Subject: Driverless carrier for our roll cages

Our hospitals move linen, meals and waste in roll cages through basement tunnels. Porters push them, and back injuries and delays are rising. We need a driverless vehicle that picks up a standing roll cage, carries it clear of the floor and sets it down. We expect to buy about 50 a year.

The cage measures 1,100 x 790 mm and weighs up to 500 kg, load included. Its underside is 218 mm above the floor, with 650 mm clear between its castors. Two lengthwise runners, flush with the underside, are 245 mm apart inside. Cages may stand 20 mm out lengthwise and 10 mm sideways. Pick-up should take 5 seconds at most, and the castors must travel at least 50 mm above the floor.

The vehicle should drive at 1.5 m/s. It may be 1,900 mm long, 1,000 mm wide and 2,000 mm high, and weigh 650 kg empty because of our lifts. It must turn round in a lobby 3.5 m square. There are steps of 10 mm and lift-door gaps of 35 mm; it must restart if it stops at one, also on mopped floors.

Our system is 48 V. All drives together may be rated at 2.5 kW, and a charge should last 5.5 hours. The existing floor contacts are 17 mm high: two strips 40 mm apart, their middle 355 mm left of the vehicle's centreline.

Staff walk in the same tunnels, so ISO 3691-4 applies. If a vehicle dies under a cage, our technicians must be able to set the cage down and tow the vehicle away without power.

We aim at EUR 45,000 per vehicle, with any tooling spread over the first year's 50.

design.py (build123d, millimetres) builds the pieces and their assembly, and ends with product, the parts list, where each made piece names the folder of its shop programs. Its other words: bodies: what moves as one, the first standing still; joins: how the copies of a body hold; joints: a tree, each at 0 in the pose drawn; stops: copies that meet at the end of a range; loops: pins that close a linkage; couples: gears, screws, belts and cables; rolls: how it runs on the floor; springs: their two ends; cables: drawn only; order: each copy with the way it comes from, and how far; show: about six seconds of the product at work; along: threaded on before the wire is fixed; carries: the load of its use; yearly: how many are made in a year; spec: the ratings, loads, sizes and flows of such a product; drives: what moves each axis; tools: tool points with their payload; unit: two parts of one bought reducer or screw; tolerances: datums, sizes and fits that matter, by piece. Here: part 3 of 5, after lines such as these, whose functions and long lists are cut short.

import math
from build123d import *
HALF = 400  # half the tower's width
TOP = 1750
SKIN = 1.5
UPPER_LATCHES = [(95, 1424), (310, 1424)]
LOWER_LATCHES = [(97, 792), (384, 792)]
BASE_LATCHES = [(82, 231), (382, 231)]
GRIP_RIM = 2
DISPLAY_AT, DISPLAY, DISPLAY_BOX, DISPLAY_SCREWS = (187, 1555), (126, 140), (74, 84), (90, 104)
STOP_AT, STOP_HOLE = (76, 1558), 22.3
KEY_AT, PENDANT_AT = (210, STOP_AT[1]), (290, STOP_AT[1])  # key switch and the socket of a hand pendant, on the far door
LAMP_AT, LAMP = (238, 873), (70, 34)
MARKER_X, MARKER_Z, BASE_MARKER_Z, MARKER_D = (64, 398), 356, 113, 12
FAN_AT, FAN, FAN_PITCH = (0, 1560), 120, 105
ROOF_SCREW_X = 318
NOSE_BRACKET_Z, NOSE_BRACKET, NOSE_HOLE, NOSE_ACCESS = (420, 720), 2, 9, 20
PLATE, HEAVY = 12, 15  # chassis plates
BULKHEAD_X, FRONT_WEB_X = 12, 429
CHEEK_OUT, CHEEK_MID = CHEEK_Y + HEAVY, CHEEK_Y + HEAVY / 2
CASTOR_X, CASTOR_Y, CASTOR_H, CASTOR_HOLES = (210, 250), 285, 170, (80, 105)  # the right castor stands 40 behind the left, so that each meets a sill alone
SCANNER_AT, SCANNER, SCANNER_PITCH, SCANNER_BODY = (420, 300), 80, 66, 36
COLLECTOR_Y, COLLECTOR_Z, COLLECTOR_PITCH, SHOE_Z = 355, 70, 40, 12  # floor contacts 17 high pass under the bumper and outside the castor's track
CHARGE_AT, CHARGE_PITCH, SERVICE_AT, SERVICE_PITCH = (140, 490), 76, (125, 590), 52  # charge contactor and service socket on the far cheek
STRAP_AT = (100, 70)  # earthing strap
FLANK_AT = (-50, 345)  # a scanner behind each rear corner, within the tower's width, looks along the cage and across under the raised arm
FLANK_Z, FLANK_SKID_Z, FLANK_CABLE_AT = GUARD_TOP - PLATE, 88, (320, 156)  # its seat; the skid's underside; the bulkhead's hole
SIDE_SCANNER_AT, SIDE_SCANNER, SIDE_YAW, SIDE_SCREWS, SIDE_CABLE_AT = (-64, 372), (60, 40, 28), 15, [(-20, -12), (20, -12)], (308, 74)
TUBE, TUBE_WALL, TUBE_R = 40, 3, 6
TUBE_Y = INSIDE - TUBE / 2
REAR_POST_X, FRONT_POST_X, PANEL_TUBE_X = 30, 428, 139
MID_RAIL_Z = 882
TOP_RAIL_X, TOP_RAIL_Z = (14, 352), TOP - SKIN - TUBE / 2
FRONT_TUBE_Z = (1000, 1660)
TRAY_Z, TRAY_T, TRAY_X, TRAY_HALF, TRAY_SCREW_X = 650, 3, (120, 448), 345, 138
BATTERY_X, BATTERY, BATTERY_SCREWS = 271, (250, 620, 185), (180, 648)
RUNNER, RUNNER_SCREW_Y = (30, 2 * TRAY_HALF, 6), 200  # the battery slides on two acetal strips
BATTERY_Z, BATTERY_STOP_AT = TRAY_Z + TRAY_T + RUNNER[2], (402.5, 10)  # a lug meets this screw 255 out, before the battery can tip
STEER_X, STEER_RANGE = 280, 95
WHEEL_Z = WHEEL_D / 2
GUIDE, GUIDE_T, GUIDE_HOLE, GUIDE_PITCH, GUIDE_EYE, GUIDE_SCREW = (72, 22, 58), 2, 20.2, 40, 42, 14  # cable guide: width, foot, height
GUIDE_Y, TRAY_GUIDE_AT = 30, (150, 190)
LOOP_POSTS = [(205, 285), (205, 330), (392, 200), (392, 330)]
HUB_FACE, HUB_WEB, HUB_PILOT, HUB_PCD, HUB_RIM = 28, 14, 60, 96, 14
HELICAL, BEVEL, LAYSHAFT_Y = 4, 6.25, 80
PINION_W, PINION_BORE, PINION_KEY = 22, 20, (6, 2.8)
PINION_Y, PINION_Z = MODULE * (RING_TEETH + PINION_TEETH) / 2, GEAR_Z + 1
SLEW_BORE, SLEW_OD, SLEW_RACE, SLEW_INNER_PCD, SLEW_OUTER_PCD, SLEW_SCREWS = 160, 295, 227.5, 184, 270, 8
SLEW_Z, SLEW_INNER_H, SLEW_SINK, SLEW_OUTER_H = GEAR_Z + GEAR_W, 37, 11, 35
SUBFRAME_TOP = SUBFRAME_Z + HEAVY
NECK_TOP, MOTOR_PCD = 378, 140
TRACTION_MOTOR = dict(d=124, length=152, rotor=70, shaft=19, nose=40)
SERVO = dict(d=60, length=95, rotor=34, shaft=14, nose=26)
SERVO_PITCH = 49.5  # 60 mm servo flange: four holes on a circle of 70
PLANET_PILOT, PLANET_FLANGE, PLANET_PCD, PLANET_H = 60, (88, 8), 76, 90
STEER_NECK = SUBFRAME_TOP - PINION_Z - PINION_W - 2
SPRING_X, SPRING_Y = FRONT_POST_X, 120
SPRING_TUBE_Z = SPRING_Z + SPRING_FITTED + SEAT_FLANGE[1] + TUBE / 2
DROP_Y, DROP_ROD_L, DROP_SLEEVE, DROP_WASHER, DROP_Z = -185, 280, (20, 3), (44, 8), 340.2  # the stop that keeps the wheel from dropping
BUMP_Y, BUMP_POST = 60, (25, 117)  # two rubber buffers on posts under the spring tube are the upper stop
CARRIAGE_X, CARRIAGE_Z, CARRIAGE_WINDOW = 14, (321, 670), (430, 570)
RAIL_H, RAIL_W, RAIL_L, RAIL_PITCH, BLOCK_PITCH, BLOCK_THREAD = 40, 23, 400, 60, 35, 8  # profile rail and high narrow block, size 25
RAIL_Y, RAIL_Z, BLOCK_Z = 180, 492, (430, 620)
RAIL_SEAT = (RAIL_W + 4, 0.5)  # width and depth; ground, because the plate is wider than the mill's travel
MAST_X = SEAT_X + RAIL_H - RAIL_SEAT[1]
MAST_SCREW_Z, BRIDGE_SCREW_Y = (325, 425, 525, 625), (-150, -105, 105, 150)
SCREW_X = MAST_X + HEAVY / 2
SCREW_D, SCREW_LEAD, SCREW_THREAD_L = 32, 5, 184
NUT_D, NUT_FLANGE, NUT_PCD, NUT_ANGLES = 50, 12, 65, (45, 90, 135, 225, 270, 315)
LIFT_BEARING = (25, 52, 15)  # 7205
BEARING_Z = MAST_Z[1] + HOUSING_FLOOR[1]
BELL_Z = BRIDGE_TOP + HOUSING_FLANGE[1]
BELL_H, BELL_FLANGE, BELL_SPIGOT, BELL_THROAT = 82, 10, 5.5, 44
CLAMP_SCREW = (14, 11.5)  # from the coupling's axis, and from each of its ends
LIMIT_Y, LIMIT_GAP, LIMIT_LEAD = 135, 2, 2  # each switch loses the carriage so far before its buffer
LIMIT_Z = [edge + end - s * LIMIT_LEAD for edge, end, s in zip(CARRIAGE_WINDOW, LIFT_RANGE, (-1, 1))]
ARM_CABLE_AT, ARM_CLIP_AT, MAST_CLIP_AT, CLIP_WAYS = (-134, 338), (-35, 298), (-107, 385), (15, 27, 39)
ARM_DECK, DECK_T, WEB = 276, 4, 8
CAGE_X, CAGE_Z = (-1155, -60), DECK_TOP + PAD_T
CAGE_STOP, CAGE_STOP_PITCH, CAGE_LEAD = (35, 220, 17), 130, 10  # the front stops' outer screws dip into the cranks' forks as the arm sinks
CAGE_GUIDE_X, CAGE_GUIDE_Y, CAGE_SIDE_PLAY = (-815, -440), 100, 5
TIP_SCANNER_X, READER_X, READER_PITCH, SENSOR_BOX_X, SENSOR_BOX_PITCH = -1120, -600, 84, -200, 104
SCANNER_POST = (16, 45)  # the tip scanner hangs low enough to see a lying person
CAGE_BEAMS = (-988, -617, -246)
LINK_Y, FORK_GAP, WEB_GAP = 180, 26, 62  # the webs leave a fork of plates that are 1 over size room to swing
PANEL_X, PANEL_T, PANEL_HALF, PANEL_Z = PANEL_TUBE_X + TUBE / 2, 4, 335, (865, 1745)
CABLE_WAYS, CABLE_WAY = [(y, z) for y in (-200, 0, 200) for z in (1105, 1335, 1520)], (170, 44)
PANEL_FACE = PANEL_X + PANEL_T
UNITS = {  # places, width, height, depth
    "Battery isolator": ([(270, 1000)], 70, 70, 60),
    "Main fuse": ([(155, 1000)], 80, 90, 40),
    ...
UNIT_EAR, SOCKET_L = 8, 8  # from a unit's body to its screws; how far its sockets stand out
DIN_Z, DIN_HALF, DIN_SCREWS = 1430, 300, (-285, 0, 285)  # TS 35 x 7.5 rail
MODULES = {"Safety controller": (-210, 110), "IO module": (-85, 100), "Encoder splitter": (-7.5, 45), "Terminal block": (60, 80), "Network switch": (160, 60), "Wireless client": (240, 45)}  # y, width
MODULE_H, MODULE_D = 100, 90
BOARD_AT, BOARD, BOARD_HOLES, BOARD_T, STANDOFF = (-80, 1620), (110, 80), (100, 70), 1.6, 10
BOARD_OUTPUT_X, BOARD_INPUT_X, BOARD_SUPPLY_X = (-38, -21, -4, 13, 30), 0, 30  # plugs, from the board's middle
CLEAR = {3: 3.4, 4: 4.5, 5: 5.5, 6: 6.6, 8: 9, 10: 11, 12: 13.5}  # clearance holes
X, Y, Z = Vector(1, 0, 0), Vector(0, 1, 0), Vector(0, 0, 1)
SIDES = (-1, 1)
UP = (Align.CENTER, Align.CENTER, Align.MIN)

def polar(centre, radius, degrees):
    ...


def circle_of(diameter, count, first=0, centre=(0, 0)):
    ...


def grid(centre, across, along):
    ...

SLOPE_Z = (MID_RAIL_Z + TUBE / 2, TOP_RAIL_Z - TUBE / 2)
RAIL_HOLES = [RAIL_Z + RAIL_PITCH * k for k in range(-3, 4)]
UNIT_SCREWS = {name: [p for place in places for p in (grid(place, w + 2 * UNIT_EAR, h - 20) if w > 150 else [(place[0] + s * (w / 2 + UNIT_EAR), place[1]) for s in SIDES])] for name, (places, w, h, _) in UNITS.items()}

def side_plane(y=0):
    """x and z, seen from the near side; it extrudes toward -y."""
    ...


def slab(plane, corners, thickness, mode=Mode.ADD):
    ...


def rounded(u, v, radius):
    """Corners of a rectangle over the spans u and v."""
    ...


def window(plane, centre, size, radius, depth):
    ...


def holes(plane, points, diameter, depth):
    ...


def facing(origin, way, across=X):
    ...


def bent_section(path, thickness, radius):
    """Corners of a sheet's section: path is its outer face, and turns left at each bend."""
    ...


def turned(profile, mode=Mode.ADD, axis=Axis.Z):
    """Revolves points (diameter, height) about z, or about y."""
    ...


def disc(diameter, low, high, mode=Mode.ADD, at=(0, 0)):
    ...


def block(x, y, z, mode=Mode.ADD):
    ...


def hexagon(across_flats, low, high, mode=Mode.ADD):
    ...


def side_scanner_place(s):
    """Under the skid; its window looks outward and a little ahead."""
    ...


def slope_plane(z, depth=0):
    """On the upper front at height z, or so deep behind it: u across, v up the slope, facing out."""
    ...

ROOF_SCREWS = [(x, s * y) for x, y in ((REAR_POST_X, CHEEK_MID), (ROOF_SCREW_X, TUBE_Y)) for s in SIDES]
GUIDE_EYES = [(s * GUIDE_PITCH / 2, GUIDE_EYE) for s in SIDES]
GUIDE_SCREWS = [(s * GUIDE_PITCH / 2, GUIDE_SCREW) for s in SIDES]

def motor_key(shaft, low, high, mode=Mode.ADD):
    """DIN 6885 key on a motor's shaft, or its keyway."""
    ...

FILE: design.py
# ================================================================ motors and gearboxes: the mounting face is z = 0, the shaft points down
BRAKE_H, SERVO_BRAKE_H, ENCODER_H, WINDING_STUB = 48, 35, 26, 10
BRAKE_LEVER_ANGLE = -150
BRAKE_SCREWS = [(x, GUIDE_Y + y) for x, y in GUIDE_SCREWS]


def motor_bore(d, length, rotor, shaft, nose):
    disc(shaft + 0.1, -4, length, Mode.SUBTRACT)
    disc(rotor + 1, 18, length - 18, Mode.SUBTRACT)


def make_traction_stator():
    d, length = TRACTION_MOTOR["d"], TRACTION_MOTOR["length"]
    with BuildPart() as part:
        turned([(0, -4), (109.9, -4), (109.9, 0), (SLEW_BORE - 4, 0), (SLEW_BORE - 4, 12), (d - 10, 12), *[(d - 10 * (j in (0, 3)), 24 + 10 * k + 4 * (j > 1)) for k in range(11) for j in range(4)], (d - 10, length - 12), (d, length - 12), (d, length), (0, length)])
        block((-30, 30), (-95, -50), (80, 135))  # terminal box
        holes(Plane.XY, circle_of(MOTOR_PCD, 4, 45), CLEAR[6], 12)
        motor_bore(**TRACTION_MOTOR)
    return part.part


def make_servo_stator():
    d, length = SERVO["d"], SERVO["length"]
    with BuildPart() as part:
        slab(Plane.XY, rounded((-d / 2, d / 2), (-d / 2, d / 2), 5), length)
        disc(49.9, -3, 0)
        holes(Plane.XY, grid((0, 0), SERVO_PITCH, SERVO_PITCH), CLEAR[4], 8)
        for corner in grid((0, 0), d, d):
            window(Plane.XY.offset(8), corner, (21, 21), 4, length)
        block((d / 2, d / 2 + 14), (-10, 10), (length - 30, length - 8))  # power plug
        motor_bore(**SERVO)
    return part.part


def make_rotor(d, length, rotor, shaft, nose, brake, wound=False):
    """Shaft, magnet stack, the brake's disc if there is one, and the stub for the encoder; on one that is wound by hand, the stub runs through to a hexagon."""
    top = length + brake
    with BuildPart() as part:
        disc(shaft, -nose, top)
        motor_key(shaft, 2 - nose, -10)
        disc(rotor, 22, length - 22)
        disc(shaft + 6, 18.1, length - 18.1)
        if wound:
            disc(WINDING_STUB, top, top + ENCODER_H + 1)
            hexagon(8, top + ENCODER_H + 1, top + ENCODER_H + 11)
        else:
            disc(6, length, top + 12)
        if brake:
            disc(0.7 * d, length + 0.3, length + 8)
    return part.part


def make_brake(d, length, rotor, shaft, nose, height, tapped=()):
    with BuildPart() as part:
        turned([(0.7 * d + 2, 0), (d - 2, 0), (d - 2, height - 2), (d - 6, height), (shaft + 2, height), (shaft + 2, 8.3), (0.7 * d + 2, 8.3)])
        if tapped:
            holes(facing((0, 0, height), -Z), [(x, -y) for x, y in tapped], 4, 8)
    return part.part


def make_brake_lever():
    """Hand release: a yoke round the traction brake, and a handle along +x. It latches for towing, and its switch then keeps all drives off."""
    d = TRACTION_MOTOR["d"] - 2
    with BuildPart() as part:
        disc(d + 6, 6, 18)
        disc(d, 6, 18, Mode.SUBTRACT)
        block((-d, -8), (-d, d), (6, 18), Mode.SUBTRACT)
        with Locations(Plane.YZ.offset(d / 2 + 1).location * Pos(0, 12)):
            Cylinder(4, 34, align=UP)
            with Locations((0, 0, 36)):
                Sphere(9)
    return part.part


def make_brake_switch():
    """On the brake's side, over the handle, which forces both its contacts open as soon as it is lifted."""
    side = TRACTION_MOTOR["d"] / 2 - 1
    with BuildPart() as part:
        block((side, side + 16), (-9, 9), (22, 38))
        disc(5, 16.5, 22, at=(side + 10, 0))  # plunger
    return part.part


def make_encoder(hollow=False):
    with BuildPart() as part:
        turned([(20, 0), (52, 0), (52, ENCODER_H - 2), (48, ENCODER_H), (0, ENCODER_H), (0, 13), (6.2, 13), (6.2, 1), (20, 1)])
        block((22, 36), (-7, 7), (6, 20))  # plug
        if hollow:
            disc(WINDING_STUB + 0.2, 0, ENCODER_H, Mode.SUBTRACT)
    return part.part


def output_flange(neck):
    disc(PLANET_PILOT - 0.06, -neck, 0)
    disc(PLANET_FLANGE[0], 0, PLANET_FLANGE[1])
    holes(Plane.XY, circle_of(PLANET_PCD, 4, 45), CLEAR[5], PLANET_FLANGE[1])


def make_planetary_case(neck):
    with BuildPart() as part:
        output_flange(neck)
        disc(60, 0, PLANET_H - 20)
        slab(Plane.XY.offset(PLANET_H - 20).rotated((0, 0, 45)), rounded((-30, 30), (-30, 30), 4), 20)
        holes(facing((0, 0, PLANET_H), -Z), circle_of(SERVO_PITCH * math.sqrt(2), 4), 4, 12)
        disc(50, PLANET_H - 4, PLANET_H, Mode.SUBTRACT)
        disc(26.1, -neck, PLANET_H, Mode.SUBTRACT)
        disc(48, 14, 52, Mode.SUBTRACT)
    return part.part


def keyed_stub(neck):
    """Shaft end for a pinion, with its key and a tapped hole."""
    shoulder = -neck - 2
    end = shoulder - PINION_W + 0.5
    disc(PINION_BORE - 0.02, end, shoulder)
    block((0, PINION_BORE / 2 + PINION_KEY[1] - 0.3), (0.01 - PINION_KEY[0] / 2, PINION_KEY[0] / 2 - 0.01), (end + 2, shoulder - 2))
    disc(8, end, end + 19, Mode.SUBTRACT)


def make_planet_carrier(neck, keyed):
    with BuildPart() as part:
        disc(26, -neck - 2, 14.1)
        disc(47, 14.1, 51.9)
        disc(13, 30, 52, Mode.SUBTRACT)
        if keyed:
            keyed_stub(neck)
        else:
            disc(14, -38, 0)
    return part.part


def make_sun_gear():
    with BuildPart() as part:
        disc(12.5, 30.2, 54)
        disc(26, 54, PLANET_H - 6)
        disc(SERVO["shaft"], PLANET_H - SERVO["nose"], PLANET_H, Mode.SUBTRACT)
        motor_key(SERVO["shaft"], PLANET_H - SERVO["nose"], PLANET_H, Mode.SUBTRACT)
    return part.part


def make_angle_encoder_case():
    with BuildPart() as part:
        output_flange(STEER_NECK)
        disc(58, 0, 50)
        block((-43, -25), (-7, 7), (30, 60))  # plug
        disc(26.1, -STEER_NECK, 50, Mode.SUBTRACT)
        disc(44, 14, 20, Mode.SUBTRACT)
    return part.part


def make_angle_encoder_shaft():
    with BuildPart() as part:
        disc(26, -STEER_NECK - 2, 52)
        disc(42, 14.1, 19.9)
        hexagon(17, 52, 66)  # a spanner here steers a dead vehicle: 1.4 turns from full lock, at 25 N m
        keyed_stub(STEER_NECK)
    return part.part


# ================================================================ ball screw and guides
JOURNAL_L, SCREW_END = 2 * LIFT_BEARING[2] + 10, (16, 26)
COUPLING_Z, COUPLING_L = BEARING_Z + JOURNAL_L + 4, 60


def make_ball_screw():
    """The shoulder under the bearings is z = 0."""
    with BuildPart() as part:
        turned([(0, -SCREW_THREAD_L), (SCREW_D - 3, -SCREW_THREAD_L), (SCREW_D, 1.5 - SCREW_THREAD_L), (SCREW_D, 0), (LIFT_BEARING[0], 0), (LIFT_BEARING[0], JOURNAL_L), (SCREW_END[0], JOURNAL_L), (SCREW_END[0], JOURNAL_L + SCREW_END[1]), (0, JOURNAL_L + SCREW_END[1])])
    return part.part

def make_ball_nut():
    with BuildPart() as part:
        disc(80, 0, NUT_FLANGE)
        block((-31, 31), (-41, 41), (0, NUT_FLANGE), Mode.INTERSECT)
        disc(NUT_D, -40, 0)
        disc(SCREW_D + 0.4, -40, NUT_FLANGE, Mode.SUBTRACT)
        holes(Plane.XY, [polar((0, 0), NUT_PCD / 2, a) for a in NUT_ANGLES], CLEAR[8], NUT_FLANGE)
    return part.part


def make_screw_bearing_ring(outer):
    """A ring of the 7205; the row of balls is a ridge that both rings follow."""
    bore, outside, wide = LIFT_BEARING
    way, edge = (bore + outside) / 2 - 2 + 0.1 * outer, outside if outer else bore
    with BuildPart() as part:
        turned([(edge, 0), (way, 0), (way, wide / 2 - 3), (way + 6, wide / 2), (way, wide / 2 + 3), (way, wide), (edge, wide)])
    return part.part


def make_slotted_nut():
    with BuildPart() as part:
        turned([(25, 0), (32, 0), (38, 2), (38, 7), (25, 7)])
        with PolarLocations(19, 4):
            Box(4, 5, 20, mode=Mode.SUBTRACT)
    return part.part


def make_coupling():
    with BuildPart() as part:
        turned([(SCREW_END[0], 0), (40, 0), (40, 23), (37, 23), (37, 37), (40, 37), (40, COUPLING_L), (14, COUPLING_L), (14, 30), (SCREW_END[0], 30)])
        offset, inset = CLAMP_SCREW
        for z in (inset, COUPLING_L - inset):  # the clamp screws' heads, in their counterbores
            holes(side_plane(-8), [(offset, z)], 9, 12)
            slab(side_plane(-5), circle_of(4.6, 6, centre=(offset, z)), 3, Mode.SUBTRACT)
    return part.part


def rail_section(play):
    side = RAIL_W / 2 + play
    half = [(side, -play), (side, 10), (side - 3.2, 13), (side - 3.2, 15), (side, 17.5), (side, 22 + play)]
    return half + [(-u, v) for u, v in half[::-1]]


def make_guide_rail():
    """Along x, on z = 0, tapped from below."""
    with BuildPart() as part:
        slab(Plane.YZ.offset(-RAIL_L / 2), rail_section(0), RAIL_L)
        holes(Plane.XY, [(z - RAIL_Z, 0) for z in RAIL_HOLES], 6, 12)
    return part.part


def make_guide_block():
    with BuildPart() as part:
        block((-29, 29), (-24, 24), (5.5, RAIL_H))
        block((-42, 42), (-23, 23), (5.5, RAIL_H - 2))
        slab(Plane.YZ.offset(-42), rail_section(0.1), 84, Mode.SUBTRACT)
        holes(facing((0, 0, RAIL_H), -Z), grid((0, 0), BLOCK_PITCH, BLOCK_PITCH), 6, BLOCK_THREAD)
    return part.part


# ================================================================ fittings of the doors: the door's face is z = 0, outside is +z
LATCH_GRIP, BASE_LATCH_GRIP = SKIN + TUBE, 16


def door_socket(diameter, back, at=(0, 0)):
    """A keyed socket on a fitting's back: its lead unplugs here, and the door comes free."""
    disc(diameter, back - SOCKET_L, back, at=at)
    disc(diameter - 3, back - SOCKET_L, back, Mode.SUBTRACT, at)
    block((at[0] + diameter / 2 - 2.2, at[0] + diameter / 2 - 1), (at[1] - 0.7, at[1] + 0.7), (back - SOCKET_L, back))


def make_latch_body(barrel, head, grip):
    with BuildPart() as part:
        disc(barrel, 0.2 - grip, 0)
        block((-barrel, barrel), (1 - barrel / 2, barrel / 2 - 1), (-grip, 0), Mode.INTERSECT)
        turned([(0, 0), (head, 0), (head, 2), (head - 4, 4), (0.5 * head, 4), (0.5 * head, 1), (0, 1)])
        block((-3.5, 3.5), (-3.5, 3.5), (1, 3.5))  # square key insert
        block((-4, 4), (-4, 4), (-grip - 3, 0))
        disc(5, -grip - 3, 9 - grip, Mode.SUBTRACT)
    return part.part


def make_latch_cam(reach, crank):
    """Its near face is z = 0; a cranked one comes back toward the door."""
    with BuildPart() as part:
        slab(Plane.XY.offset(-3), rounded((-9, 20 if crank else reach), (-9, 9), 4), 3)
        if crank:
            block((16, 19), (-7, 7), (-3, crank))
            block((16, reach), (-7, 7), (crank - 3, crank))
        block((-4, 4), (-4, 4), (-3, 0), Mode.SUBTRACT)
    return part.part


def make_grip(size, panel, depth):
    (w, h), rim = [v / 2 for v in size], GRIP_RIM
    with BuildPart() as part:
        slab(Plane.XY, rounded((-w, w), (-h, h), 2), 1)
        slab(Plane.XY.offset(-depth), rounded((rim - w, w - rim), (rim - h, h - rim), 1), depth)
        for s in SIDES:  # barbs
            slab(Plane.YZ.offset(-w / 2), [(s * (h - rim - 0.5), -panel), (s * (h - rim + 0.8), -panel), (s * (h - rim - 0.5), -panel - 7)], w)
        window(Plane.XY.offset(1.5 - depth), (0, 0), [v - 2 * rim - 3 for v in size], 1, depth)
    return part.part


def make_stop_body():
    with BuildPart() as part:
        turned([(0, -13), (22, -13), (22, 0), (58, 0), (58, 3), (54, 9), (34, 13), (18.3, 13), (18.3, 1), (0, 1)])
    return part.part


def make_stop_head():
    with BuildPart() as part:
        disc(40, 20, 39)
        fillet(part.edges().group_by(Axis.Z)[-1], 9)
        disc(18, 6, 20)
    return part.part


def make_stop_contacts():
    with BuildPart() as part:
        block((-15, 15), (-15, 15), (-19, -SKIN))
        block((-10, 10), (-19, 19), (-47, -19))
        disc(22, -14, 0, Mode.SUBTRACT)
        door_socket(12, -47)
    return part.part


def make_key_switch():
    with BuildPart() as part:
        turned([(0, -13), (22, -13), (22, 0), (30, 0), (30, 8), (26, 11), (16, 11), (16, 13), (0, 13)])
        block((-1, 1), (-4.5, 4.5), (3, 13), Mode.SUBTRACT)
    return part.part


def make_pendant_socket():
    """Drawn with its cap on."""
    with BuildPart() as part:
        turned([(0, -20), (22, -20), (22, 0), (30, 0), (30, 3), (26, 3), (26, 12), (24, 13), (0, 13)])
        door_socket(12, -20)
    return part.part


DISPLAY_T, DISPLAY_DEEP, SCREEN = 14, 25, (56, 50)


def make_display_case():
    with BuildPart() as part:
        slab(Plane.XY, rounded(*[(-v / 2, v / 2) for v in DISPLAY], 10), DISPLAY_T)
        fillet(part.edges().group_by(Axis.Z)[-1], 3)
        slab(Plane.XY.offset(-DISPLAY_DEEP), rounded(*[(-v / 2, v / 2) for v in DISPLAY_BOX], 3), DISPLAY_DEEP)
        door_socket(12, -DISPLAY_DEEP, (KEY_AT[0] - DISPLAY_AT[0], 0))
        window(Plane.XY.offset(DISPLAY_T - 2), (0, 2), SCREEN, 0, 2)
        for key in ((0, 52), (0, -42), (-48, 2), (-48, -18)):
            disc(8, DISPLAY_T, DISPLAY_T + 1, at=key)
        with Locations(*[(*p, DISPLAY_T) for p in grid((0, 0), *DISPLAY_SCREWS)]):
            CounterBoreHole(CLEAR[4] / 2, 4.5, 2)
    return part.part


def make_display_screen():
    with BuildPart() as part:
        block((-SCREEN[0] / 2, SCREEN[0] / 2), (2 - SCREEN[1] / 2, 2 + SCREEN[1] / 2), (DISPLAY_T - 2, DISPLAY_T - 0.5))
    return part.part


LAMP_STEM = MID_RAIL_Z - LAMP_AT[1]


def make_amber_lamp():
    with BuildPart() as part:
        with BuildSketch():
            SlotOverall(*LAMP)
        extrude(amount=12)
        fillet(part.edges().group_by(Axis.Z)[-1], 7)
        disc(10, -TUBE - 8, 0, at=(0, LAMP_STEM))
    return part.part


def make_marker_lamp():
    with BuildPart() as part:
        turned([(0, -18), (MARKER_D, -18), (MARKER_D, 0), (15, 0), (15, 1.5), (11, 3), (5, 4), (0, 4)])
        door_socket(8, -18)
    return part.part


def make_door_plug():
    """Push-in mount for a cable tie."""
    with BuildPart() as part:
        turned([(0, 2), (5, 2), (10, 1.2), (11, 0), (5, 0), (5, -SKIN), (5.9, -SKIN), (4.4, -SKIN - 4), (3.4, -SKIN - 4), (3.4, 1), (0, 1)])
        block((-0.6, 0.6), (-4, 4), (-SKIN - 4, 0), Mode.SUBTRACT)
    return part.part


# ================================================================ sensors and electrics: the mounting face is z = 0
def make_scanner_body():
    with BuildPart() as part:
        slab(Plane.XY, rounded(*[(-SCANNER / 2, SCANNER / 2)] * 2, 6), SCANNER_BODY)
        holes(Plane.XY, grid((0, 0), SCANNER_PITCH, SCANNER_PITCH), CLEAR[5], SCANNER_BODY)
    return part.part


def make_scanner_window():
    with BuildPart() as part:
        turned([(0, SCANNER_BODY), (60, SCANNER_BODY), (70, 74), (70, 80), (0, 80)])
    return part.part


def make_side_scanner():
    """Its flat window looks along +y."""
    width, depth, height = SIDE_SCANNER
    with BuildPart() as part:
        slab(Plane.XY, rounded((-width / 2, width / 2), (-depth / 2, depth / 2), 4), height)
        window(side_plane(depth / 2), (0, height / 2), (width - 14, 14), 2, 0.5)
        holes(Plane.XY, SIDE_SCREWS, CLEAR[4], height)
    return part.part


def make_eared_box(size, depth, pitch, ear, screw, head=0):
    """A box with two ears along y; head: a round face that looks through the plate."""
    with BuildPart() as part:
        slab(Plane.XY, rounded(*[(-v / 2, v / 2) for v in size], 3), depth)
        slab(Plane.XY, rounded((-9, 9), (-pitch / 2 - 7, pitch / 2 + 7), 3), ear)
        holes(Plane.XY, [(0, s * pitch / 2) for s in SIDES], CLEAR[screw], ear)
        if head:
            disc(head, -DECK_T, 0)
    return part.part


def make_service_socket():
    with BuildPart() as part:
        add(make_eared_box((40, 36), 55, SERVICE_PITCH, 4, 5))
        for s in SIDES:  # keyed mouths of the two poles
            window(Plane.XY.offset(35), (s * 9, 0), (15, 18 + 3 * s), 2, 20)
    return part.part


SWITCH_L = 62


def make_proximity_switch():
    """M12 x 1; the sensing face is z = 0."""
    with BuildPart() as part:
        disc(12, 0, SWITCH_L)
    return part.part


def make_collector_body():
    """On the bulkhead's front face; y is up."""
    with BuildPart() as part:
        block((-35, 35), (-32, 25), (0, 95))
        holes(Plane.XY, [(s * COLLECTOR_PITCH / 2, 0) for s in SIDES], 8, 20)
    return part.part


def make_collector_shoe():
    sole = SHOE_Z - COLLECTOR_Z
    with BuildPart() as part:
        slab(Plane.YZ.offset(-12), [(-32, 4), (sole + 10, 4), (sole, 28), (sole, 67), (sole + 10, 91), (-32, 91)], 24)
    return part.part


def make_battery():
    length, width, height = BATTERY
    with BuildPart() as part:
        slab(Plane.XY, rounded((-length / 2, length / 2), (-width / 2, width / 2), 8), height)
        slab(Plane.XY, rounded((-105, 105), (-width / 2 - 26, width / 2 + 26), 5), 4)
        holes(Plane.XY, grid((0, 0), *BATTERY_SCREWS), CLEAR[6], 4)
        block((-60, 60), (width / 2, width / 2 + 24), (114, 161))  # terminal box
        stop = BATTERY_STOP_AT[0] - BATTERY_X
        block((length / 2 - 5, stop + 3.5), (270, 300), (1, 5))  # stop lug
        block((stop - 3.5, stop + 3.5), (270, 300), (1 - RUNNER[2], 5))
        slab(Plane.XY.offset(90), [(-65, -width / 2), (-65, -width / 2 - 42, 15), (65, -width / 2 - 42, 15), (65, -width / 2)], 14)  # handle
        slab(Plane.XY.offset(90), rounded((-55, 55), (-width / 2 - 32, -width / 2), 0), 14, Mode.SUBTRACT)
    return part.part


def sockets(places, width, height, depth):
    """The shell of a keyed socket wherever a cable ends on a unit's sides."""
    ends = {(d, point.Y - y, point.Z - z, point.X - PANEL_FACE, way.Y, way.Z) for y, z in places for d, point, way in CABLE_ENDS}
    for d, u, v, w, *way in sorted(ends):
        if 0 < w < depth and abs(u) <= width / 2 and abs(v) <= height / 2:
            with BuildSketch(facing((u, v, w), (*way, 0), Z)) as shell:
                Circle(d / 2 + 2.5)
                with Locations((d / 2 + 2.5, 0)):
                    Rectangle(2, 2)
                Circle(d / 2 + 0.5, mode=Mode.SUBTRACT)
            extrude(shell.sketch, amount=SOCKET_L)


def make_unit(name):
    """A controller or switchgear for the electronics plate: a finned or capped case on a foot with ears."""
    places, w, h, depth = UNITS[name]
    screws = [(u - places[0][0], v - places[0][1]) for u, v in UNIT_SCREWS[name][: len(UNIT_SCREWS[name]) // len(places)]]
    with BuildPart() as part:
        slab(Plane.XY, rounded((-w / 2, w / 2), (-h / 2, h / 2), 4), depth)
        slab(Plane.XY, rounded((-w / 2 - 2 * UNIT_EAR, w / 2 + 2 * UNIT_EAR), (-h / 2, h / 2), 4), 4)
        holes(Plane.XY, screws, CLEAR[4], 4)
        if h > 100:
            with Locations((0, 0, depth)):
                with GridLocations(12, 1, int(w / 12) - 1, 1):
                    Box(6, h - 40, 16, mode=Mode.SUBTRACT)
        else:
            disc(0.6 * min(w, h), depth, depth + 8)
        sockets(places, w, h, depth)
    return part.part


def make_din_rail():
    half = [(12.5, 1), (12.5, 7.5), (17.5, 7.5), (17.5, 6.5), (13.5, 6.5), (13.5, 0)]
    with BuildPart() as part:
        slab(Plane.YZ.offset(-DIN_HALF), half + [(-u, v) for u, v in half[::-1]], 2 * DIN_HALF)
        holes(Plane.XY, [(y, 0) for y in DIN_SCREWS], CLEAR[4], 1)
    return part.part


def make_module(name):
    y, w = MODULES[name]
    with BuildPart() as part:
        half = [(17.6, 7.5), (17.6, 6.5), (17, 6.5), (18.5, 3), (22, 3), (22, 7.5), (MODULE_H / 2, 7.5), (MODULE_H / 2, MODULE_D - 25), (MODULE_H / 2 - 18, MODULE_D - 25), (MODULE_H / 2 - 18, MODULE_D)]
        slab(Plane.YZ.offset(-w / 2), half + [(-u, v) for u, v in half[::-1]], w)
        with Locations((0, 0, MODULE_D)):  # joints between its slices
            with GridLocations(22.5, 1, int(w / 22.5), 1):
                Box(1, MODULE_H, 4, mode=Mode.SUBTRACT)
        sockets([(y, DIN_Z)], w, MODULE_H, MODULE_D)
    return part.part


def make_cable_gland():
    """M20 x 1.5; the panel's face is z = 0."""
    with BuildPart() as part:
        turned([(0, -8), (20, -8), (20, 0), (24, 0), (24, 19), (21, 24), (15.4, 27), (0, 27)])
        hexagon(25, 1, 6.5)
        hexagon(25, 7.5, 17)
        disc(13, -8, 27, Mode.SUBTRACT)
    return part.part


def make_edge_guard():
    """A rubber U-strip round a cable way; the plate lies on z = 0."""
    with BuildPart() as part:
        for low, high, grow in ((-1, 0, 3), (0, PANEL_T, 0), (PANEL_T, PANEL_T + 1, 3)):
            slab(Plane.XY.offset(low), rounded(*[(-v / 2 - grow, v / 2 + grow) for v in CABLE_WAY], 15 + grow), high - low)
        window(Plane.XY.offset(-1), (0, 0), [v - 3 for v in CABLE_WAY], 13.5, PANEL_T + 2)
    return part.part


def make_cable_clip():
    """Its screw is on the origin; three cables run along y."""
    with BuildPart() as part:
        block((-7, 9), (-7, 7), (0, 1.6))
        block((9, CLIP_WAYS[-1] + 6), (-7, 7), (0, 12))
        holes(side_plane(7), [(x, 6) for x in CLIP_WAYS], 6.1, 14)
        disc(CLEAR[6], 0, 1.6, Mode.SUBTRACT)
    return part.part


def make_earthing_strap():
    """It hangs from its screw at the origin and trails on the floor; y is up."""
    drop = STRAP_AT[1] - 0.5
    with BuildPart() as part:
        slab(Plane.YZ.offset(-12), bent_section([(12, 0), (-drop, 0), (-drop, 50)][::-1], 3, 10), 24)
        disc(CLEAR[6], 0, 3, Mode.SUBTRACT)
    return part.part


def make_fan():
    with BuildPart() as part:
        slab(Plane.XY, rounded((-FAN / 2, FAN / 2), (-FAN / 2, FAN / 2), 6), 25)
        disc(115.6, 0, 25, Mode.SUBTRACT)
        disc(42, 0, 23)
        with Locations((0, 0, 1.7)):
            Box(FAN - 2, 5, 3.4)
            Box(5, FAN - 2, 3.4)
        with PolarLocations(37, 7):
            with Locations((0, 0, 14)):
                Box(38, 22, 1.2, rotation=(35, 0, 0))
        holes(Plane.XY, grid((0, 0), FAN_PITCH, FAN_PITCH), 4.3, 25)
    return part.part


def make_antenna():
    with BuildPart() as part:
        turned([(0, -14), (12, -14), (12, 0), (80, 0), (76, 14), (50, 22), (0, 24)])
    return part.part


# ================================================================ the load: a roll cage, which the robot only carries
CAGE_TOP, CAGE_FRAME, CAGE_TUBE, CAGE_WHEEL, CAGE_WHEEL_Z, CAGE_WHEEL_Y = 1826, 52, 28, 190, 162, 360
CAGE_WHEELS = [(x, s * CAGE_WHEEL_Y) for x in CAGE_BEAMS[::2] for s in SIDES]
CAGE_HALF, CAGE_FLOOR = HALF - 5, CAGE_Z + CAGE_FRAME
CAGE_POST_X, CAGE_POST_Y = (CAGE_X[0] + 30, CAGE_X[1] - 18), HALF - 25


def make_cage_base():
    with BuildPart() as part:
        slab(Plane.XY.offset(CAGE_Z), rounded(CAGE_X, (-CAGE_HALF, CAGE_HALF), 20), CAGE_FRAME)
        window(Plane.XY.offset(CAGE_Z), (sum(CAGE_X) / 2, 0), (CAGE_X[1] - CAGE_X[0] - 90, 2 * CAGE_HALF - 80), 0, CAGE_FRAME)
        for x in CAGE_BEAMS:
            block((x - 20, x + 20), (10 - CAGE_HALF, CAGE_HALF - 10), (CAGE_Z, CAGE_Z + 30))
        runner = CAGE_GUIDE_Y + CAGE_STOP[0] / 2 + CAGE_SIDE_PLAY
        for s in SIDES:  # runners
            block((CAGE_X[0] + 10, CAGE_X[1] - 10), (s * runner, s * (runner + 40)), (CAGE_Z, CAGE_Z + 30))
        for x, y in CAGE_WHEELS:  # castor forks
            block((x - 62, x + 62), (y - 33, y + 33), (CAGE_Z - 10, CAGE_Z))
            for e in SIDES:
                slab(side_plane(y + e * 27 + 2), [(x - 46, CAGE_Z - 10), (x - 24, CAGE_WHEEL_Z - 28, 22), (x + 24, CAGE_WHEEL_Z - 28, 22), (x + 46, CAGE_Z - 10)], 4)
            with Locations((x, y, CAGE_WHEEL_Z)):
                Cylinder(10, 70, rotation=(90, 0, 0))
    return part.part


def make_cage_hoop():
    (rear, front), crown = CAGE_POST_X, CAGE_TOP - CAGE_TUBE / 2
    with BuildPart() as part:
        with BuildLine() as hoop:
            FilletPolyline((rear, 0, CAGE_FLOOR), (rear, 0, crown), (front, 0, crown), (front, 0, CAGE_FLOOR), radius=60)
        with BuildSketch(Plane.XY.offset(CAGE_FLOOR)):
            with Locations((rear, 0)):
                Circle(CAGE_TUBE / 2)
        sweep(path=hoop.line)
    return part.part


def make_cage_mesh(width, height, columns, rows):
    """Wires 5 thick, standing on z = 0 along x."""
    du, dv = (width - 5) / columns, (height - 5) / rows
    openings = [Wire.make_rect(du - 5, dv - 5).moved(place) for place in GridLocations(du, dv, columns, rows).local_locations]
    with BuildPart() as part:
        extrude(facing((0, 2.5, height / 2), -Y) * Face(Wire.make_rect(width, height), openings), amount=5, dir=-Y)
    return part.part


def make_cage_wheel():
    half = [(20, 24), (50, 24), (60, 12), (132, 12), (138, 22), (CAGE_WHEEL - 14, 22), (CAGE_WHEEL, 12)]
    with BuildPart() as part:
        turned(half + [(d, -h) for d, h in half[::-1]], axis=Axis.Y)
    return part.part


# ================================================================ harness
PLUS, MINUS, POWER, SIGNAL, SAFE, DATA = (f"{colour} rubber" for colour in ("red", "black", "orange", "dark grey", "yellow", "green"))
LOOSE, BEND = None, 3.3  # BEND: radius in diameters


def cable(d, finish, *route):
    """A cable over its corners, each rounded. A body's name in the route ties what follows to that body; after LOOSE it hangs free."""
    body, corners, through = "chassis", [], []
    for item in route:
        if isinstance(item, tuple):
            corners.append((body, Vector(item)))
        else:
            body = item
    ways = [(b - a).normalized() for (_, a), (_, b) in zip(corners, corners[1:])]
    for (body, corner), before, after in zip(corners, ways[:1] + ways, ways + ways[-1:]):
        setback = BEND * d * math.tan(math.radians(before.get_angle(after)) / 2)
        for point, way in ((corner - before * setback, before), (corner + after * setback, after)):
            if body and not (through and (point - Vector(through[-1][1])).length < 1.5):
                through.append([body, [round(v, 2) for v in point], [round(v, 4) for v in way]])
    return {"d": d, "finish": finish, "through": through}


def to_rail(lane, depth, socket):
    """Up a lane (x, y) behind the electronics plate, across at this depth, and through a cable way into a socket (x, y) under a module."""
    level = 1345 if socket[0] < 200 else 1322
    return [(*lane, 1130), (depth, socket[1], 1270), (depth, socket[1], level), (*socket, level), (*socket, DIN_Z - MODULE_H / 2)]


def bow(start, end, level):
    """A short lead between two sockets that point the same way."""
    return [start, (*start[:2], level), (*end[:2], level), end]


def door_lead(x, s, z, back, slack):
    """From the socket on a door's fitting, with a loop that lets the door come off far enough to unplug it."""
    return [(x, s * back, z), (x, s * (back - 30), z), (x, s * (back - 30), z + slack), (x, s * (back - 74), z + slack)]


def front_scanner(s, offset, lane):
    x, y, z = SCANNER_AT[0] - 15 + offset, s * (SCANNER_AT[1] + offset), 205 + 1.5 * offset
    return [(x, y, CASTOR_H), (x, y, z), (340, s * lane[1], z), (lane[0], s * lane[1], z)]


def flank_scanner(s, offset, lane):
    y, z = s * FLANK_CABLE_AT[0], FLANK_CABLE_AT[1] + offset
    return [(FLANK_AT[0] + SCANNER / 2, y, z), (lane[0], y, z), (lane[0], y, 215), (lane[0], s * lane[1], 265)]


def side_scanner(s, lane):
    place, (_, depth, height), (y, z) = side_scanner_place(s), SIDE_SCANNER, SIDE_CABLE_AT
    plug, bend = (place.from_local_coords((0, -back, height / 2)) for back in (depth / 2, (SIDE_SCANNER_AT[1] - y) / math.cos(math.radians(SIDE_YAW))))
    return [tuple(plug), tuple(bend), (36, s * y, z), (36, s * y, 120), (lane[0], s * 300, 155), (lane[0], s * 300, 195), (lane[0], s * lane[1], 245)]


def board_output(k, level):
    """Down into a plug on the lamp board's upper edge."""
    y = BOARD_AT[0] + BOARD_OUTPUT_X[k]
    return [(177, y, level), (177, y, BOARD_AT[1] + BOARD[1] / 2 - 1)]


def arm_loop(k, lane_x):
    """Way k of the clamp on the arm, a standing loop, the clamp on the mast, and through the mast."""
    y, mast_y, top = ARM_CLIP_AT[0] - CLIP_WAYS[k], MAST_CLIP_AT[0] - CLIP_WAYS[-1 - k], 532 - 12 * k
    x, mast_x, z = CARRIAGE_X + HEAVY + 6, MAST_X - 6, ARM_CABLE_AT[1]
    return [(-40, y, 250), (x, y, 250), (x, y, top), LOOSE, (mast_x, mast_y, top), "chassis", (mast_x, mast_y, MAST_CLIP_AT[1] + 10), (mast_x, mast_y, z), (lane_x, mast_y, z), (lane_x, -228, z)]


# 48 V rail: battery (100 Ah, 150 A peak) > isolator > fuse box, 125 A > safety contactor > bus bars, in 25 mm2.
#   Charging, 50 A in 2 x 16 mm2: collector > two-pole charge contactor > fuse box, 63 A > isolator > battery. The contactor is open off the charger, so the shoes are dead.
#   The service socket lies on the battery's side of that contactor and behind the same fuse: a portable charger wakes a flat battery there.
#   Traction controller (120 A peak): traction motor 37 A, and 75 A for 10 s at a sill, in 3 x 6 mm2; its brake (1 A), brake switch and safety encoder in one signal cable, by way of the encoder splitter.
#   Servo controller 1 (30 A peak, 25 A branch fuse): steering motor 11 A in 3 x 2.5 mm2, and its encoder.
#   Servo controller 2 (30 A peak, 25 A branch fuse): lift motor 11 A in 3 x 2.5 mm2, its brake (0.3 A) and its encoder.
# 24 V rail: DC converter (15 A), fed from the fuse box's 15 A tap and enabled by the key switch > fused terminal block, about 5.1 A in all.
#   Safety controller: seven scanners, both stop buttons, the brake switch and the pendant socket, each on two channels; both channels of the traction encoder; the angle encoder on CANopen Safety.
#     From speed, direction and angle it picks the scanners' fields and limits the speed (0.3 m/s when docking or steered past 45 degrees).
#     It drops the contactor (0.35 A) and the drives' torque-off inputs, and both brakes fall. While the brake's hand release is lifted it does the same, and refuses a restart.
#     With the key on manual, a hand pendant (one to a fleet: stop button, enabling switch, CAN) drives, steers and lifts at 0.3 m/s, also after a fault of a scanner or the computer.
#   IO module: limit switches and battery management, and on CAN the arm's field module with load sensors and tag reader; five outputs work the lamp board, and one the charge contactor (0.13 A).
#   Lamp board (2 A fuse): right and left amber lamp 0.13 A each (one alone shows a turn), marker lamps 0.17 A, fan 0.1 A, sounder 0.08 A.
#   Navigation computer (1.25 A): CAN to the drives and the display; Ethernet to the switch, and from there to the five compact scanners and the WLAN client.
# Plugs, lugs and the ties that bundle the fixed runs along the frame are not drawn
CABLES = [
    cable(10, PLUS, (310, 322, 820), (310, 322, 900), (195, 290, 900), (195, 290, 965)),  # battery plus
    cable(10, MINUS, (285, 322, 820), (285, 322, 878), (192, -85, 878), (192, -85, 975)),  # battery minus
    cable(10, PLUS, *bow((190, 250, 965), (190, 180, 955), 912)),  # isolator to fuse box
    cable(10, PLUS, *bow((190, 132, 955), (190, 62, 960), 912)),  # fuse box to contactor
    cable(10, PLUS, *bow((190, 28, 960), (190, -45, 975), 912)),  # contactor to bus bars
    cable(10, PLUS, *bow((177, -42, 1025), (177, 108, 1140), 1068)),  # traction controller's plus
    cable(10, MINUS, *bow((194, -58, 1025), (194, 128, 1140), 1068)),  # traction controller's minus
    cable(8, MINUS, (185, -85, 1025), (185, -85, 1065), (185, -60, 1105), (185, -60, 1145)),  # steering controller's supply
    cable(8, MINUS, *bow((185, -135, 1025), (185, -220, 1145), 1072)),  # lift controller's supply
    cable(5, PLUS, *bow((177, 156, 955), (177, -235, 940), 892)),  # converter's plus, ahead of the contactor
    cable(5, MINUS, *bow((190, -135, 975), (190, -210, 940), 912)),  # converter's return
    cable(7, MINUS, (195, -265, 1060), (195, -265, 1105), (146, -265, 1105), *to_rail((146, -265), 146, (214, 26))[1:]),  # 24 V rail and the converter's enable
    cable(8.5, PLUS, (108, 335, 95), (108, 335, 195), (110, 292, 268), (110, 292, 335), (125, 290, 400), (125, 290, 450)),  # collector's plus
    cable(8.5, MINUS, (112, 355, 95), (112, 355, 200), (122, 300, 272), (122, 300, 320), (155, 290, 395), (155, 290, 450)),  # collector's minus
    cable(8.5, PLUS, (110, 314, 515), (80, 314, 515), (80, 314, 925), (132, 314, 975), (132, 165, 1045), (132, 165, 1108), (190, 165, 1108), (190, 165, 1045)),  # charge contactor to fuse box
    cable(8.5, MINUS, (110, 314, 495), (66, 314, 495), (66, 326, 700), (66, 326, 852), (230, 322, 852), (230, 322, 820)),  # charge contactor to battery minus
    *(cable(8.5, pole, (170, y, 515), (205, y, 515), (205, y, SERVICE_AT[1]), (143, y, SERVICE_AT[1])) for pole, y in ((PLUS, 284), (MINUS, 300))),  # service socket
    # The steered motor's two loops, 480 long, slide on the loop shelf as the wheel steers; they are drawn where they lie with the wheel straight
    cable(12, POWER, "drive unit", (300, -80, 513), (300, -80, 620), (300, 60, 620), LOOSE, (300, 90, 620), (375, 160, 606), "chassis", (375, 290, 606), (270, 290, 606), (215, 210, 608), (175, 210, 608), (100, 210, 608), (100, 210, 1092), (200, 210, 1092), (200, 210, 1140)),  # traction motor
    cable(8, SIGNAL, "drive unit", (260, -66, 513), (260, -66, 620), (260, 60, 620), LOOSE, (260, 105, 620), (345, 180, 604), "chassis", (345, 255, 604), (285, 255, 604), (225, 170, 608), (175, 170, 608), (108, 170, 608), *to_rail((108, 170), 65, (185, -15))),  # traction brake, its switch and the encoder
    cable(5, SIGNAL, "drive unit", (280, -36, 591), (280, -72, 591), (280, -72, 513)),  # traction encoder to the terminal box
    cable(5, MINUS, "drive unit", (270, -60, 560), (270, -86, 560), (270, -86, 513)),  # traction brake to the terminal box
    cable(4, SAFE, "drive unit", (224.7, -42.3, 560), (253, -90, 560), (253, -90, 513)),  # brake switch to the terminal box
    cable(6, SIGNAL, (218, 2, 1380), (218, 2, 1348), (255, 40, 1340), (222, 112, 1332), (222, 112, 1300)),  # splitter to traction controller
    cable(6, SAFE, *bow((218, -7, 1480), (218, -190, 1480), 1512)),  # splitter to safety controller
    cable(4, SAFE, *bow((222, -20, 1380), (222, -221, 1380), 1352)),  # brake switch, from the splitter's through terminals to two safe inputs
    cable(8, POWER, "subframe", (311, 214, 543), (327, 230, 543), LOOSE, (360, 263, 543), (270, 300, 543), (230, 230, 520), "chassis", (170, 230, 520), (110, 230, 520), (110, 230, 905), (134, 220, 935), (134, 20, 1000), (134, 20, 1105), (190, 20, 1105), (190, 20, 1145)),  # steering motor
    cable(6, SIGNAL, "subframe", (305, 208, 570), (317, 220, 570), LOOSE, (350, 253, 570), (270, 285, 570), (230, 238, 570), "chassis", (170, 238, 570), (98, 238, 570), (98, 238, 935), (122, 238, 965), (124, -10, 1060), (124, -10, 1105), (190, -10, 1105), (190, -10, 1145)),  # steering motor's encoder
    cable(6, SAFE, "subframe", (244, -183, 432), (244, -183, 450), LOOSE, (244, -183, 560), (200, -212, 480), "chassis", (170, -212, 480), (95, -212, 480), *to_rail((95, -212), 60, (212, -243))),  # steering angle encoder
    cable(8, POWER, (105.6, -31.1, 988.6), (130, -55.5, 988.6), (130, -140, 1020), (130, -140, 1105), (190, -140, 1105), (190, -140, 1145)),  # lift motor
    cable(6, SIGNAL, (100, -25.5, 1050.6), (120, -45.5, 1050.6), (120, -170, 1060), (120, -170, 1105), (190, -170, 1105), (190, -170, 1145)),  # lift encoder
    cable(5, MINUS, (74.5, -29, 1020), (74.5, -110, 1020), (130, -195, 1030), (130, -195, 1105), (190, -195, 1105), (190, -195, 1145)),  # lift brake
    cable(6, SAFE, *front_scanner(-1, -5, (88, 280)), *to_rail((88, -280), 75, (185, -255))),  # near front scanner
    cable(6, DATA, *front_scanner(-1, 5, (98, 280)), *to_rail((98, -280), 100, (185, 138))),
    cable(6, SAFE, *front_scanner(1, -5, (78, 280)), *to_rail((78, 280), 140, (185, -165))),  # far front scanner
    cable(6, DATA, *front_scanner(1, 5, (88, 280)), *to_rail((88, 280), 80, (185, 182))),
    cable(6, SAFE, *flank_scanner(-1, 5, (59, 292)), *to_rail((59, -292), 56, (185, -232))),  # near flank scanner
    cable(6, DATA, *flank_scanner(-1, -5, (69, 292)), *to_rail((69, -292), 66, (212, 149))),
    cable(6, SAFE, *flank_scanner(1, 5, (59, 292)), *to_rail((59, 292), 56, (185, -188))),  # far flank scanner
    cable(6, DATA, *flank_scanner(1, -5, (69, 292)), *to_rail((69, 292), 66, (212, 171))),
    *(cable(5, SAFE, *side_scanner(s, (59, 280)), (59, s * 280, 1000), *to_rail((30, s * 270), 30, socket)) for s, socket in ((-1, (198, -244)), (1, (198, -176)))),  # side scanners
    cable(6, SAFE, "arm", (-1080, -8, 216), (-1020, -8, 216), (-920, -74, 250), *arm_loop(2, 115), *to_rail((115, -228), 115, (185, -210))),  # tip scanner
    cable(6, DATA, "arm", (-1080, 8, 216), (-1020, 8, 216), (-915, -62, 250), *arm_loop(1, 108), *to_rail((108, -228), 100, (185, 160))),
    cable(6, SIGNAL, "arm", (-170, -25, 250), (-110, -25, 250), *arm_loop(0, 101), *to_rail((101, -228), 125, (185, -125))),  # the arm's field module
    cable(5, SIGNAL, "arm", (-565, 0, 252), (-230, 0, 252)),  # tag reader
    cable(4, SIGNAL, "arm", (-988, 55, 221), (-988, 55, 204), (-940, 55, 204), (-900, 70, 250), (-310, 70, 250), (-265, 15, 255), (-230, 15, 255)),  # rear load sensor
    cable(4, SIGNAL, "arm", (-246, 100, 221), (-246, 100, 204), (-246, 32, 204), (-246, 32, 255), (-230, 32, 255)),  # front load sensor
    cable(4, SIGNAL, (93, 135, 342), (112, 135, 342), (112, 190, 342), *to_rail((112, 190), 125, (185, -50))),  # lower limit switch
    cable(4, SIGNAL, (93, 135, 573), (113, 135, 573), *to_rail((113, 135), 135, (212, -42))),  # upper limit switch
    cable(5, SIGNAL, (258, 322, 820), (258, 322, 853), (215, 300, 853), (104, 300, 853), *to_rail((104, 300), 120, (185, -72))),  # battery management
    cable(4, SIGNAL, (135, 276, 530), (135, 276, 550), (102, 276, 550), *to_rail((102, 276), 40, (212, -61))),  # charge contactor's coil
    cable(5, SAFE, (218, 55, 1040), (218, 55, 1105), (136, 55, 1105), *to_rail((136, 55), 136, (212, -199))[1:]),  # contactor's coil and feedback
    cable(5, SAFE, (190, 90, 1270), (190, 62.5, 1270), (190, 62.5, 1190), (190, 35, 1190)),  # CAN and torque off, with angled plugs
    cable(5, SAFE, (190, -75, 1270), (190, -100, 1270), (190, -100, 1190), (190, -125, 1190)),
    cable(5, SAFE, *bow((205, -140, 1295), (212, -176, 1380), 1335)),  # CAN and torque off, from the safety controller
    cable(6, SIGNAL, (200, 115, 1555), (200, 115, 1300)),  # CAN
    cable(6, SIGNAL, *bow((200, -120, 1480), (200, -165, 1480), 1510)),  # CAN and 24 V
    cable(5, MINUS, *bow((200, 28, 1480), (200, -45, 1480), 1508)),  # 24 V for IO module and safety controller
    cable(5, MINUS, *bow((216, 92, 1480), (216, 140, 1480), 1508)),  # 24 V for the switch
    cable(6, DATA, *bow((220, 184, 1380), (220, 240, 1380), 1348)),  # Ethernet and 24 V for the WLAN client
    cable(5, MINUS, *bow((185, 92, 1480), (185, 135, 1555), 1517)),  # 24 V for the computer
    cable(6, DATA, *bow((215, 175, 1480), (215, 230, 1555), 1517)),  # Ethernet for the computer
    cable(5, MINUS, (250, 0, 1736), (250, 0, 1705), (200, 300, 1705), (200, 300, 1515), (200, 250, 1515), (200, 250, 1480)),  # antenna
    cable(6, SAFE, *door_lead(STOP_AT[0], -1, STOP_AT[1], 353, -150), (76, -279, 1515), (185, -245, 1515), (185, -245, 1480)),  # near stop button
    cable(6, SAFE, *door_lead(STOP_AT[0], 1, STOP_AT[1], 353, -150), (76, 279, 1515), (130, -215, 1515), (185, -215, 1515), (185, -215, 1480)),  # far stop button
    cable(5, SIGNAL, *door_lead(KEY_AT[0], 1, KEY_AT[1], 353, -150), (245, 279, 1525), (245, 70, 1525), (212, 70, 1525), (212, 70, 1480)),  # key switch
    cable(6, SAFE, *door_lead(PENDANT_AT[0], 1, PENDANT_AT[1], 380, -150), (290, 306, 1540), (265, -245, 1540), (218, -245, 1540), (218, -245, 1480)),  # pendant socket
    cable(6, DATA, *door_lead(KEY_AT[0], -1, DISPLAY_AT[1], 375, -150), (245, -301, 1620), (245, -20, 1620), (205, 30, 1620), (205, 70, 1620)),  # display
    cable(5, MINUS, (180, 28, 1480), (180, 28, 1545), (177, -50, 1545), (177, -50, 1581)),  # lamp board's supply
    cable(6, SIGNAL, (177, -80, 1480), (177, -80, 1581)),  # lamp board's inputs
    cable(4, MINUS, (198, 52, 1480), (198, 52, 1530), (192, 10, 1580), (192, 10, 1690), *board_output(2, 1690)),  # marker lamps' output
    cable(4, MINUS, (12, -60, 1560), (12, -85, 1560), (110, -150, 1532), (215, -150, 1532), (215, -150, 1680), *board_output(3, 1680)),  # fan
    cable(4, MINUS, (190, -250, 1650), (190, -250, 1675), (228, -170, 1675), (228, -50, 1675), *board_output(4, 1675)),  # sounder
    *(cable(3, MINUS, (LAMP_AT[0], s * 350.5, MID_RAIL_Z), (LAMP_AT[0], s * 338, MID_RAIL_Z), (200, s * 343, 925), (110, s * 343, 925), (110, s * 343, 1380), (110, s * 300, 1420 + 20 * k), (110 - 10 * k, y, 1420 + 20 * k), (110 - 10 * k, y, 1530), (185, y, 1530), (185, y, level), *board_output(k, level)) for k, (s, y, level) in enumerate(((-1, -165, 1690), (1, -175, 1700)))),  # amber lamps, each on its own channel
    *(cable(3, MINUS, *door_lead(MARKER_X[0], s, MARKER_Z, 382, 100), (64, s * 308, 400), (40, s * 305, 400), *to_rail((40, s * 305), depth, socket)) for s, depth, socket in ((-1, 42, (180, 61)), (1, 42, (180, 78)))),  # rear door markers
    *(cable(3, MINUS, *door_lead(MARKER_X[1], s, MARKER_Z, 382, 100), (MARKER_X[1], s * 308, 330), (330, s * 322, 330), (92, s * 332, 330), *to_rail((92, s * 332), depth, socket)) for s, depth, socket in ((-1, 85, (197, 36)), (1, 92, (197, 51)))),  # front door markers
    *(cable(3, MINUS, (64, s * 382, 113), (64, s * 352, 113), (64, s * 352, 275), (80, s * 330, 275), (80, s * 330, 200), (80, s * 303, 200), *to_rail((80, s * 303), depth, socket)) for s, depth, socket in ((-1, 80, (197, 67)), (1, 55, (214, 40)))),  # rear base markers
    *(cable(3, MINUS, (398, s * 382, 113), (398, s * 362, 113), (398, s * 362, 270), (360, s * 362, 270), (360, s * 362, 188), (160, s * 362, 188), (140, s * 318, 188), (92, s * 303, 188), *to_rail((92, s * 303), depth, socket)) for s, depth, socket in ((-1, 115, (214, 56)), (1, 135, (214, 72)))),  # front base markers: they rise behind the scanners' field of view
]
CABLE_ENDS = [(c["d"], Vector(c["through"][k][1]), Vector(c["through"][k][2]) * sign) for c in CABLES for k, sign in ((0, 1), (-1, -1))]


# ================================================================ places
def on(point, out, across=None):
    """A piece's z points out of the face at this point."""
    return facing(point, out, across or (Y if abs(out.X) > 0.5 else X)).location


def at(piece, places):
    return [place * piece for place in places]


def both_ways(z, thickness):
    """A flat plate of the far side, and the same plate turned over on the near side."""
    return [Pos(0, 0, z + thickness) * Rot(180, 0, 0), Pos(0, 0, z)]


def pair(y, x=0, z=0):
    return [Pos(x, s * y, z) for s in SIDES]


def half(s, copies):
    return copies[len(copies) // 2 :] if s > 0 else copies[: len(copies) // 2]


def outward(points, y=HALF):
    """On both side faces, looking out; the piece's y is up."""
    return [on((x, s * y, z), s * Y, -s * X) for s in SIDES for x, z in points]


def inward(points, y):
    return [on((x, s * y, z), -s * Y) for s in SIDES for x, z in points]


def spread(places, points, z=0):
    return [place * Pos(*p, z) for place in places for p in points]

def levers(pivot, angle, offsets=(0,)):
    return [Pos(pivot[0], s * LINK_Y + e, pivot[1]) * Rot(0, -angle, 0) for s in SIDES for e in offsets]


def both_faces(points, reach):
    """On each side of each linkage, looking away from its middle."""
    return [on((x, s * LINK_Y + e * reach, z), e * Y) for s in SIDES for x, z in points for e in SIDES]


def cams(points, grip, ways):
    return [on((x, s * (HALF - grip), z), s * Y, way) for s in SIDES for (x, z), way in zip(points, ways)]


def upright(x, points, out=X):
    """On a cross plate at x; points are y and z."""
    return [on((x, *p), out) for p in points]


FLIP = Rot(180, 0, 0)
DOOR_LATCHES = UPPER_LATCHES + LOWER_LATCHES
DOOR_CAMS, BASE_CAMS = cams(DOOR_LATCHES, LATCH_GRIP, (-X, X, -X, X)), cams(BASE_LATCHES, BASE_LATCH_GRIP, (Z, Z))
DOOR_MARKERS, BASE_MARKERS = ([(x, z) for x in MARKER_X] for z in (MARKER_Z, BASE_MARKER_Z))
DISPLAY_PLACE = outward([DISPLAY_AT])[0]
CASTORS = [Pos(x, s * CASTOR_Y, CASTOR_H) for s, x in zip(SIDES, CASTOR_X)]
SCANNERS = [on((SCANNER_AT[0], s * SCANNER_AT[1], CASTOR_H), -Z) for s in SIDES] + [on((TIP_SCANNER_X, 0, ARM_DECK - SCANNER_POST[1]), -Z)] + [on((FLANK_AT[0], s * FLANK_AT[1], FLANK_Z), -Z) for s in SIDES]
COLLECTOR = on((BULKHEAD_X + PLATE, COLLECTOR_Y, COLLECTOR_Z), X)
SIDE_SCANNERS = [side_scanner_place(s).location for s in SIDES]
STRAP, CLIPS = on((BULKHEAD_X, *STRAP_AT), -X, -Y), [on((CARRIAGE_X + HEAVY, *ARM_CLIP_AT), X, -Y), on((MAST_X, *MAST_CLIP_AT), -X, -Y)]
SLOPE_MID = sum(SLOPE_Z) / 2
FRONT_TUBES = [on(slope_plane(z, SKIN + TUBE / 2).origin, Y, slope_plane(z).z_dir) for z in FRONT_TUBE_Z]
CROSS_TUBES = [on((x, 0, z), Y, way) for x, z, way in ((FRONT_POST_X, TRAY_Z - TUBE / 2, Z), (PANEL_TUBE_X, MID_RAIL_Z, X), (PANEL_TUBE_X, TOP_RAIL_Z, X), (REAR_POST_X, TOP_RAIL_Z, Z))] + FRONT_TUBES
RIVET_NUTS = [tube * on((TUBE / 2, 0, s * CHEEK_MID), X) for tube in CROSS_TUBES for s in SIDES] + pair(TUBE_Y, ROOF_SCREW_X, TOP - SKIN)
NOSE_SCREWS = [(s * TUBE_Y, z) for s in SIDES for z in NOSE_BRACKET_Z]
HOOD_SCREWS = spread([slope_plane(z).location for z in FRONT_TUBE_Z], [(s * CHEEK_MID, 0) for s in SIDES]) + [Pos(*p, TOP) for p in ROOF_SCREWS]
TRAY_SCREWS = [Pos(x, s * CHEEK_MID, TRAY_Z + TRAY_T) for x in (TRAY_SCREW_X, FRONT_POST_X) for s in SIDES]
PANEL_SCREWS = upright(PANEL_FACE, [(s * CHEEK_MID, z) for s in SIDES for z in (MID_RAIL_Z, TOP_RAIL_Z)])
RUNNERS = [Pos(BATTERY_X + s * BATTERY_SCREWS[0] / 2, 0, TRAY_Z + TRAY_T) for s in SIDES]
SHELF_POSTS = [Pos(*p, TRAY_Z) * FLIP for p in LOOP_POSTS]
BOARD_PLACE = on((PANEL_FACE + STANDOFF, *BOARD_AT), X)
FAN_PLACE = on((0, *FAN_AT), X)
WASHER, THICK_WASHER = 1.6, 3  # ISO 7089 M6 and M8; DIN 7349 M6

STEER, WHEEL, HUB = Pos(STEER_X, 0, 0), Pos(STEER_X, 0, WHEEL_Z), on((STEER_X, HUB_FACE, WHEEL_Z), -Y)
LAYSHAFT, TRACTION = Pos(STEER_X, LAYSHAFT_Y, 0), Pos(STEER_X, 0, NECK_TOP)
ANGLE_ENCODER, STEER_GEARBOX = pair(PINION_Y, STEER_X, SUBFRAME_TOP)
LIFT_GEARBOX = Pos(SCREW_X, 0, BELL_Z + BELL_H)
STEER_SEAT, LIFT_SEAT = Rot(0, 0, 45), Rot(0, 0, -45)
STEER_SERVO, LIFT_SERVO = STEER_GEARBOX * Pos(0, 0, PLANET_H) * STEER_SEAT, LIFT_GEARBOX * Pos(0, 0, PLANET_H) * LIFT_SEAT
INNER_SCREWS, INNER_SEAT_Z = circle_of(SLEW_INNER_PCD, SLEW_SCREWS, 0, (STEER_X, 0)), SLEW_Z + SLEW_INNER_H - SLEW_SINK
GUIDES = [TRACTION * Pos(0, GUIDE_Y, TRACTION_MOTOR["length"] + BRAKE_H), on((*TRAY_GUIDE_AT, TRAY_Z), -Z, -Y)]
GLANDS = [guide * on((x, y, z), way) for guide, y, way in zip(GUIDES, (GUIDE_T, 0), (Y, -Y)) for x, z in GUIDE_EYES]
DROP = Pos(SPRING_X, DROP_Y, DROP_Z)
BUMP_POSTS = [p * FLIP for p in pair(BUMP_Y, SPRING_X, SPRING_TUBE_Z - TUBE / 2)]
BRAKE_LEVER = TRACTION * Pos(0, 0, TRACTION_MOTOR["length"]) * Rot(0, 0, BRAKE_LEVER_ANGLE)

RAILS = [on((MAST_X + RAIL_SEAT[1], s * RAIL_Y, RAIL_Z), -X, Z) for s in SIDES]
BLOCKS = [on((MAST_X + RAIL_SEAT[1], s * RAIL_Y, z), -X, Z) for s in SIDES for z in BLOCK_Z]
MAST_SHIMS = [on((MAST_X + HEAVY, s * CHEEK_MID, sum(MAST_SCREW_Z[k : k + 2]) / 2), X, -s * Z) for s in SIDES for k in (0, 2)]
SCREW_BEARINGS = [Pos(SCREW_X, 0, BEARING_Z + k * LIFT_BEARING[2]) for k in range(2)]
LIMIT_SWITCHES = [(LIMIT_Y, z) for z in LIMIT_Z]
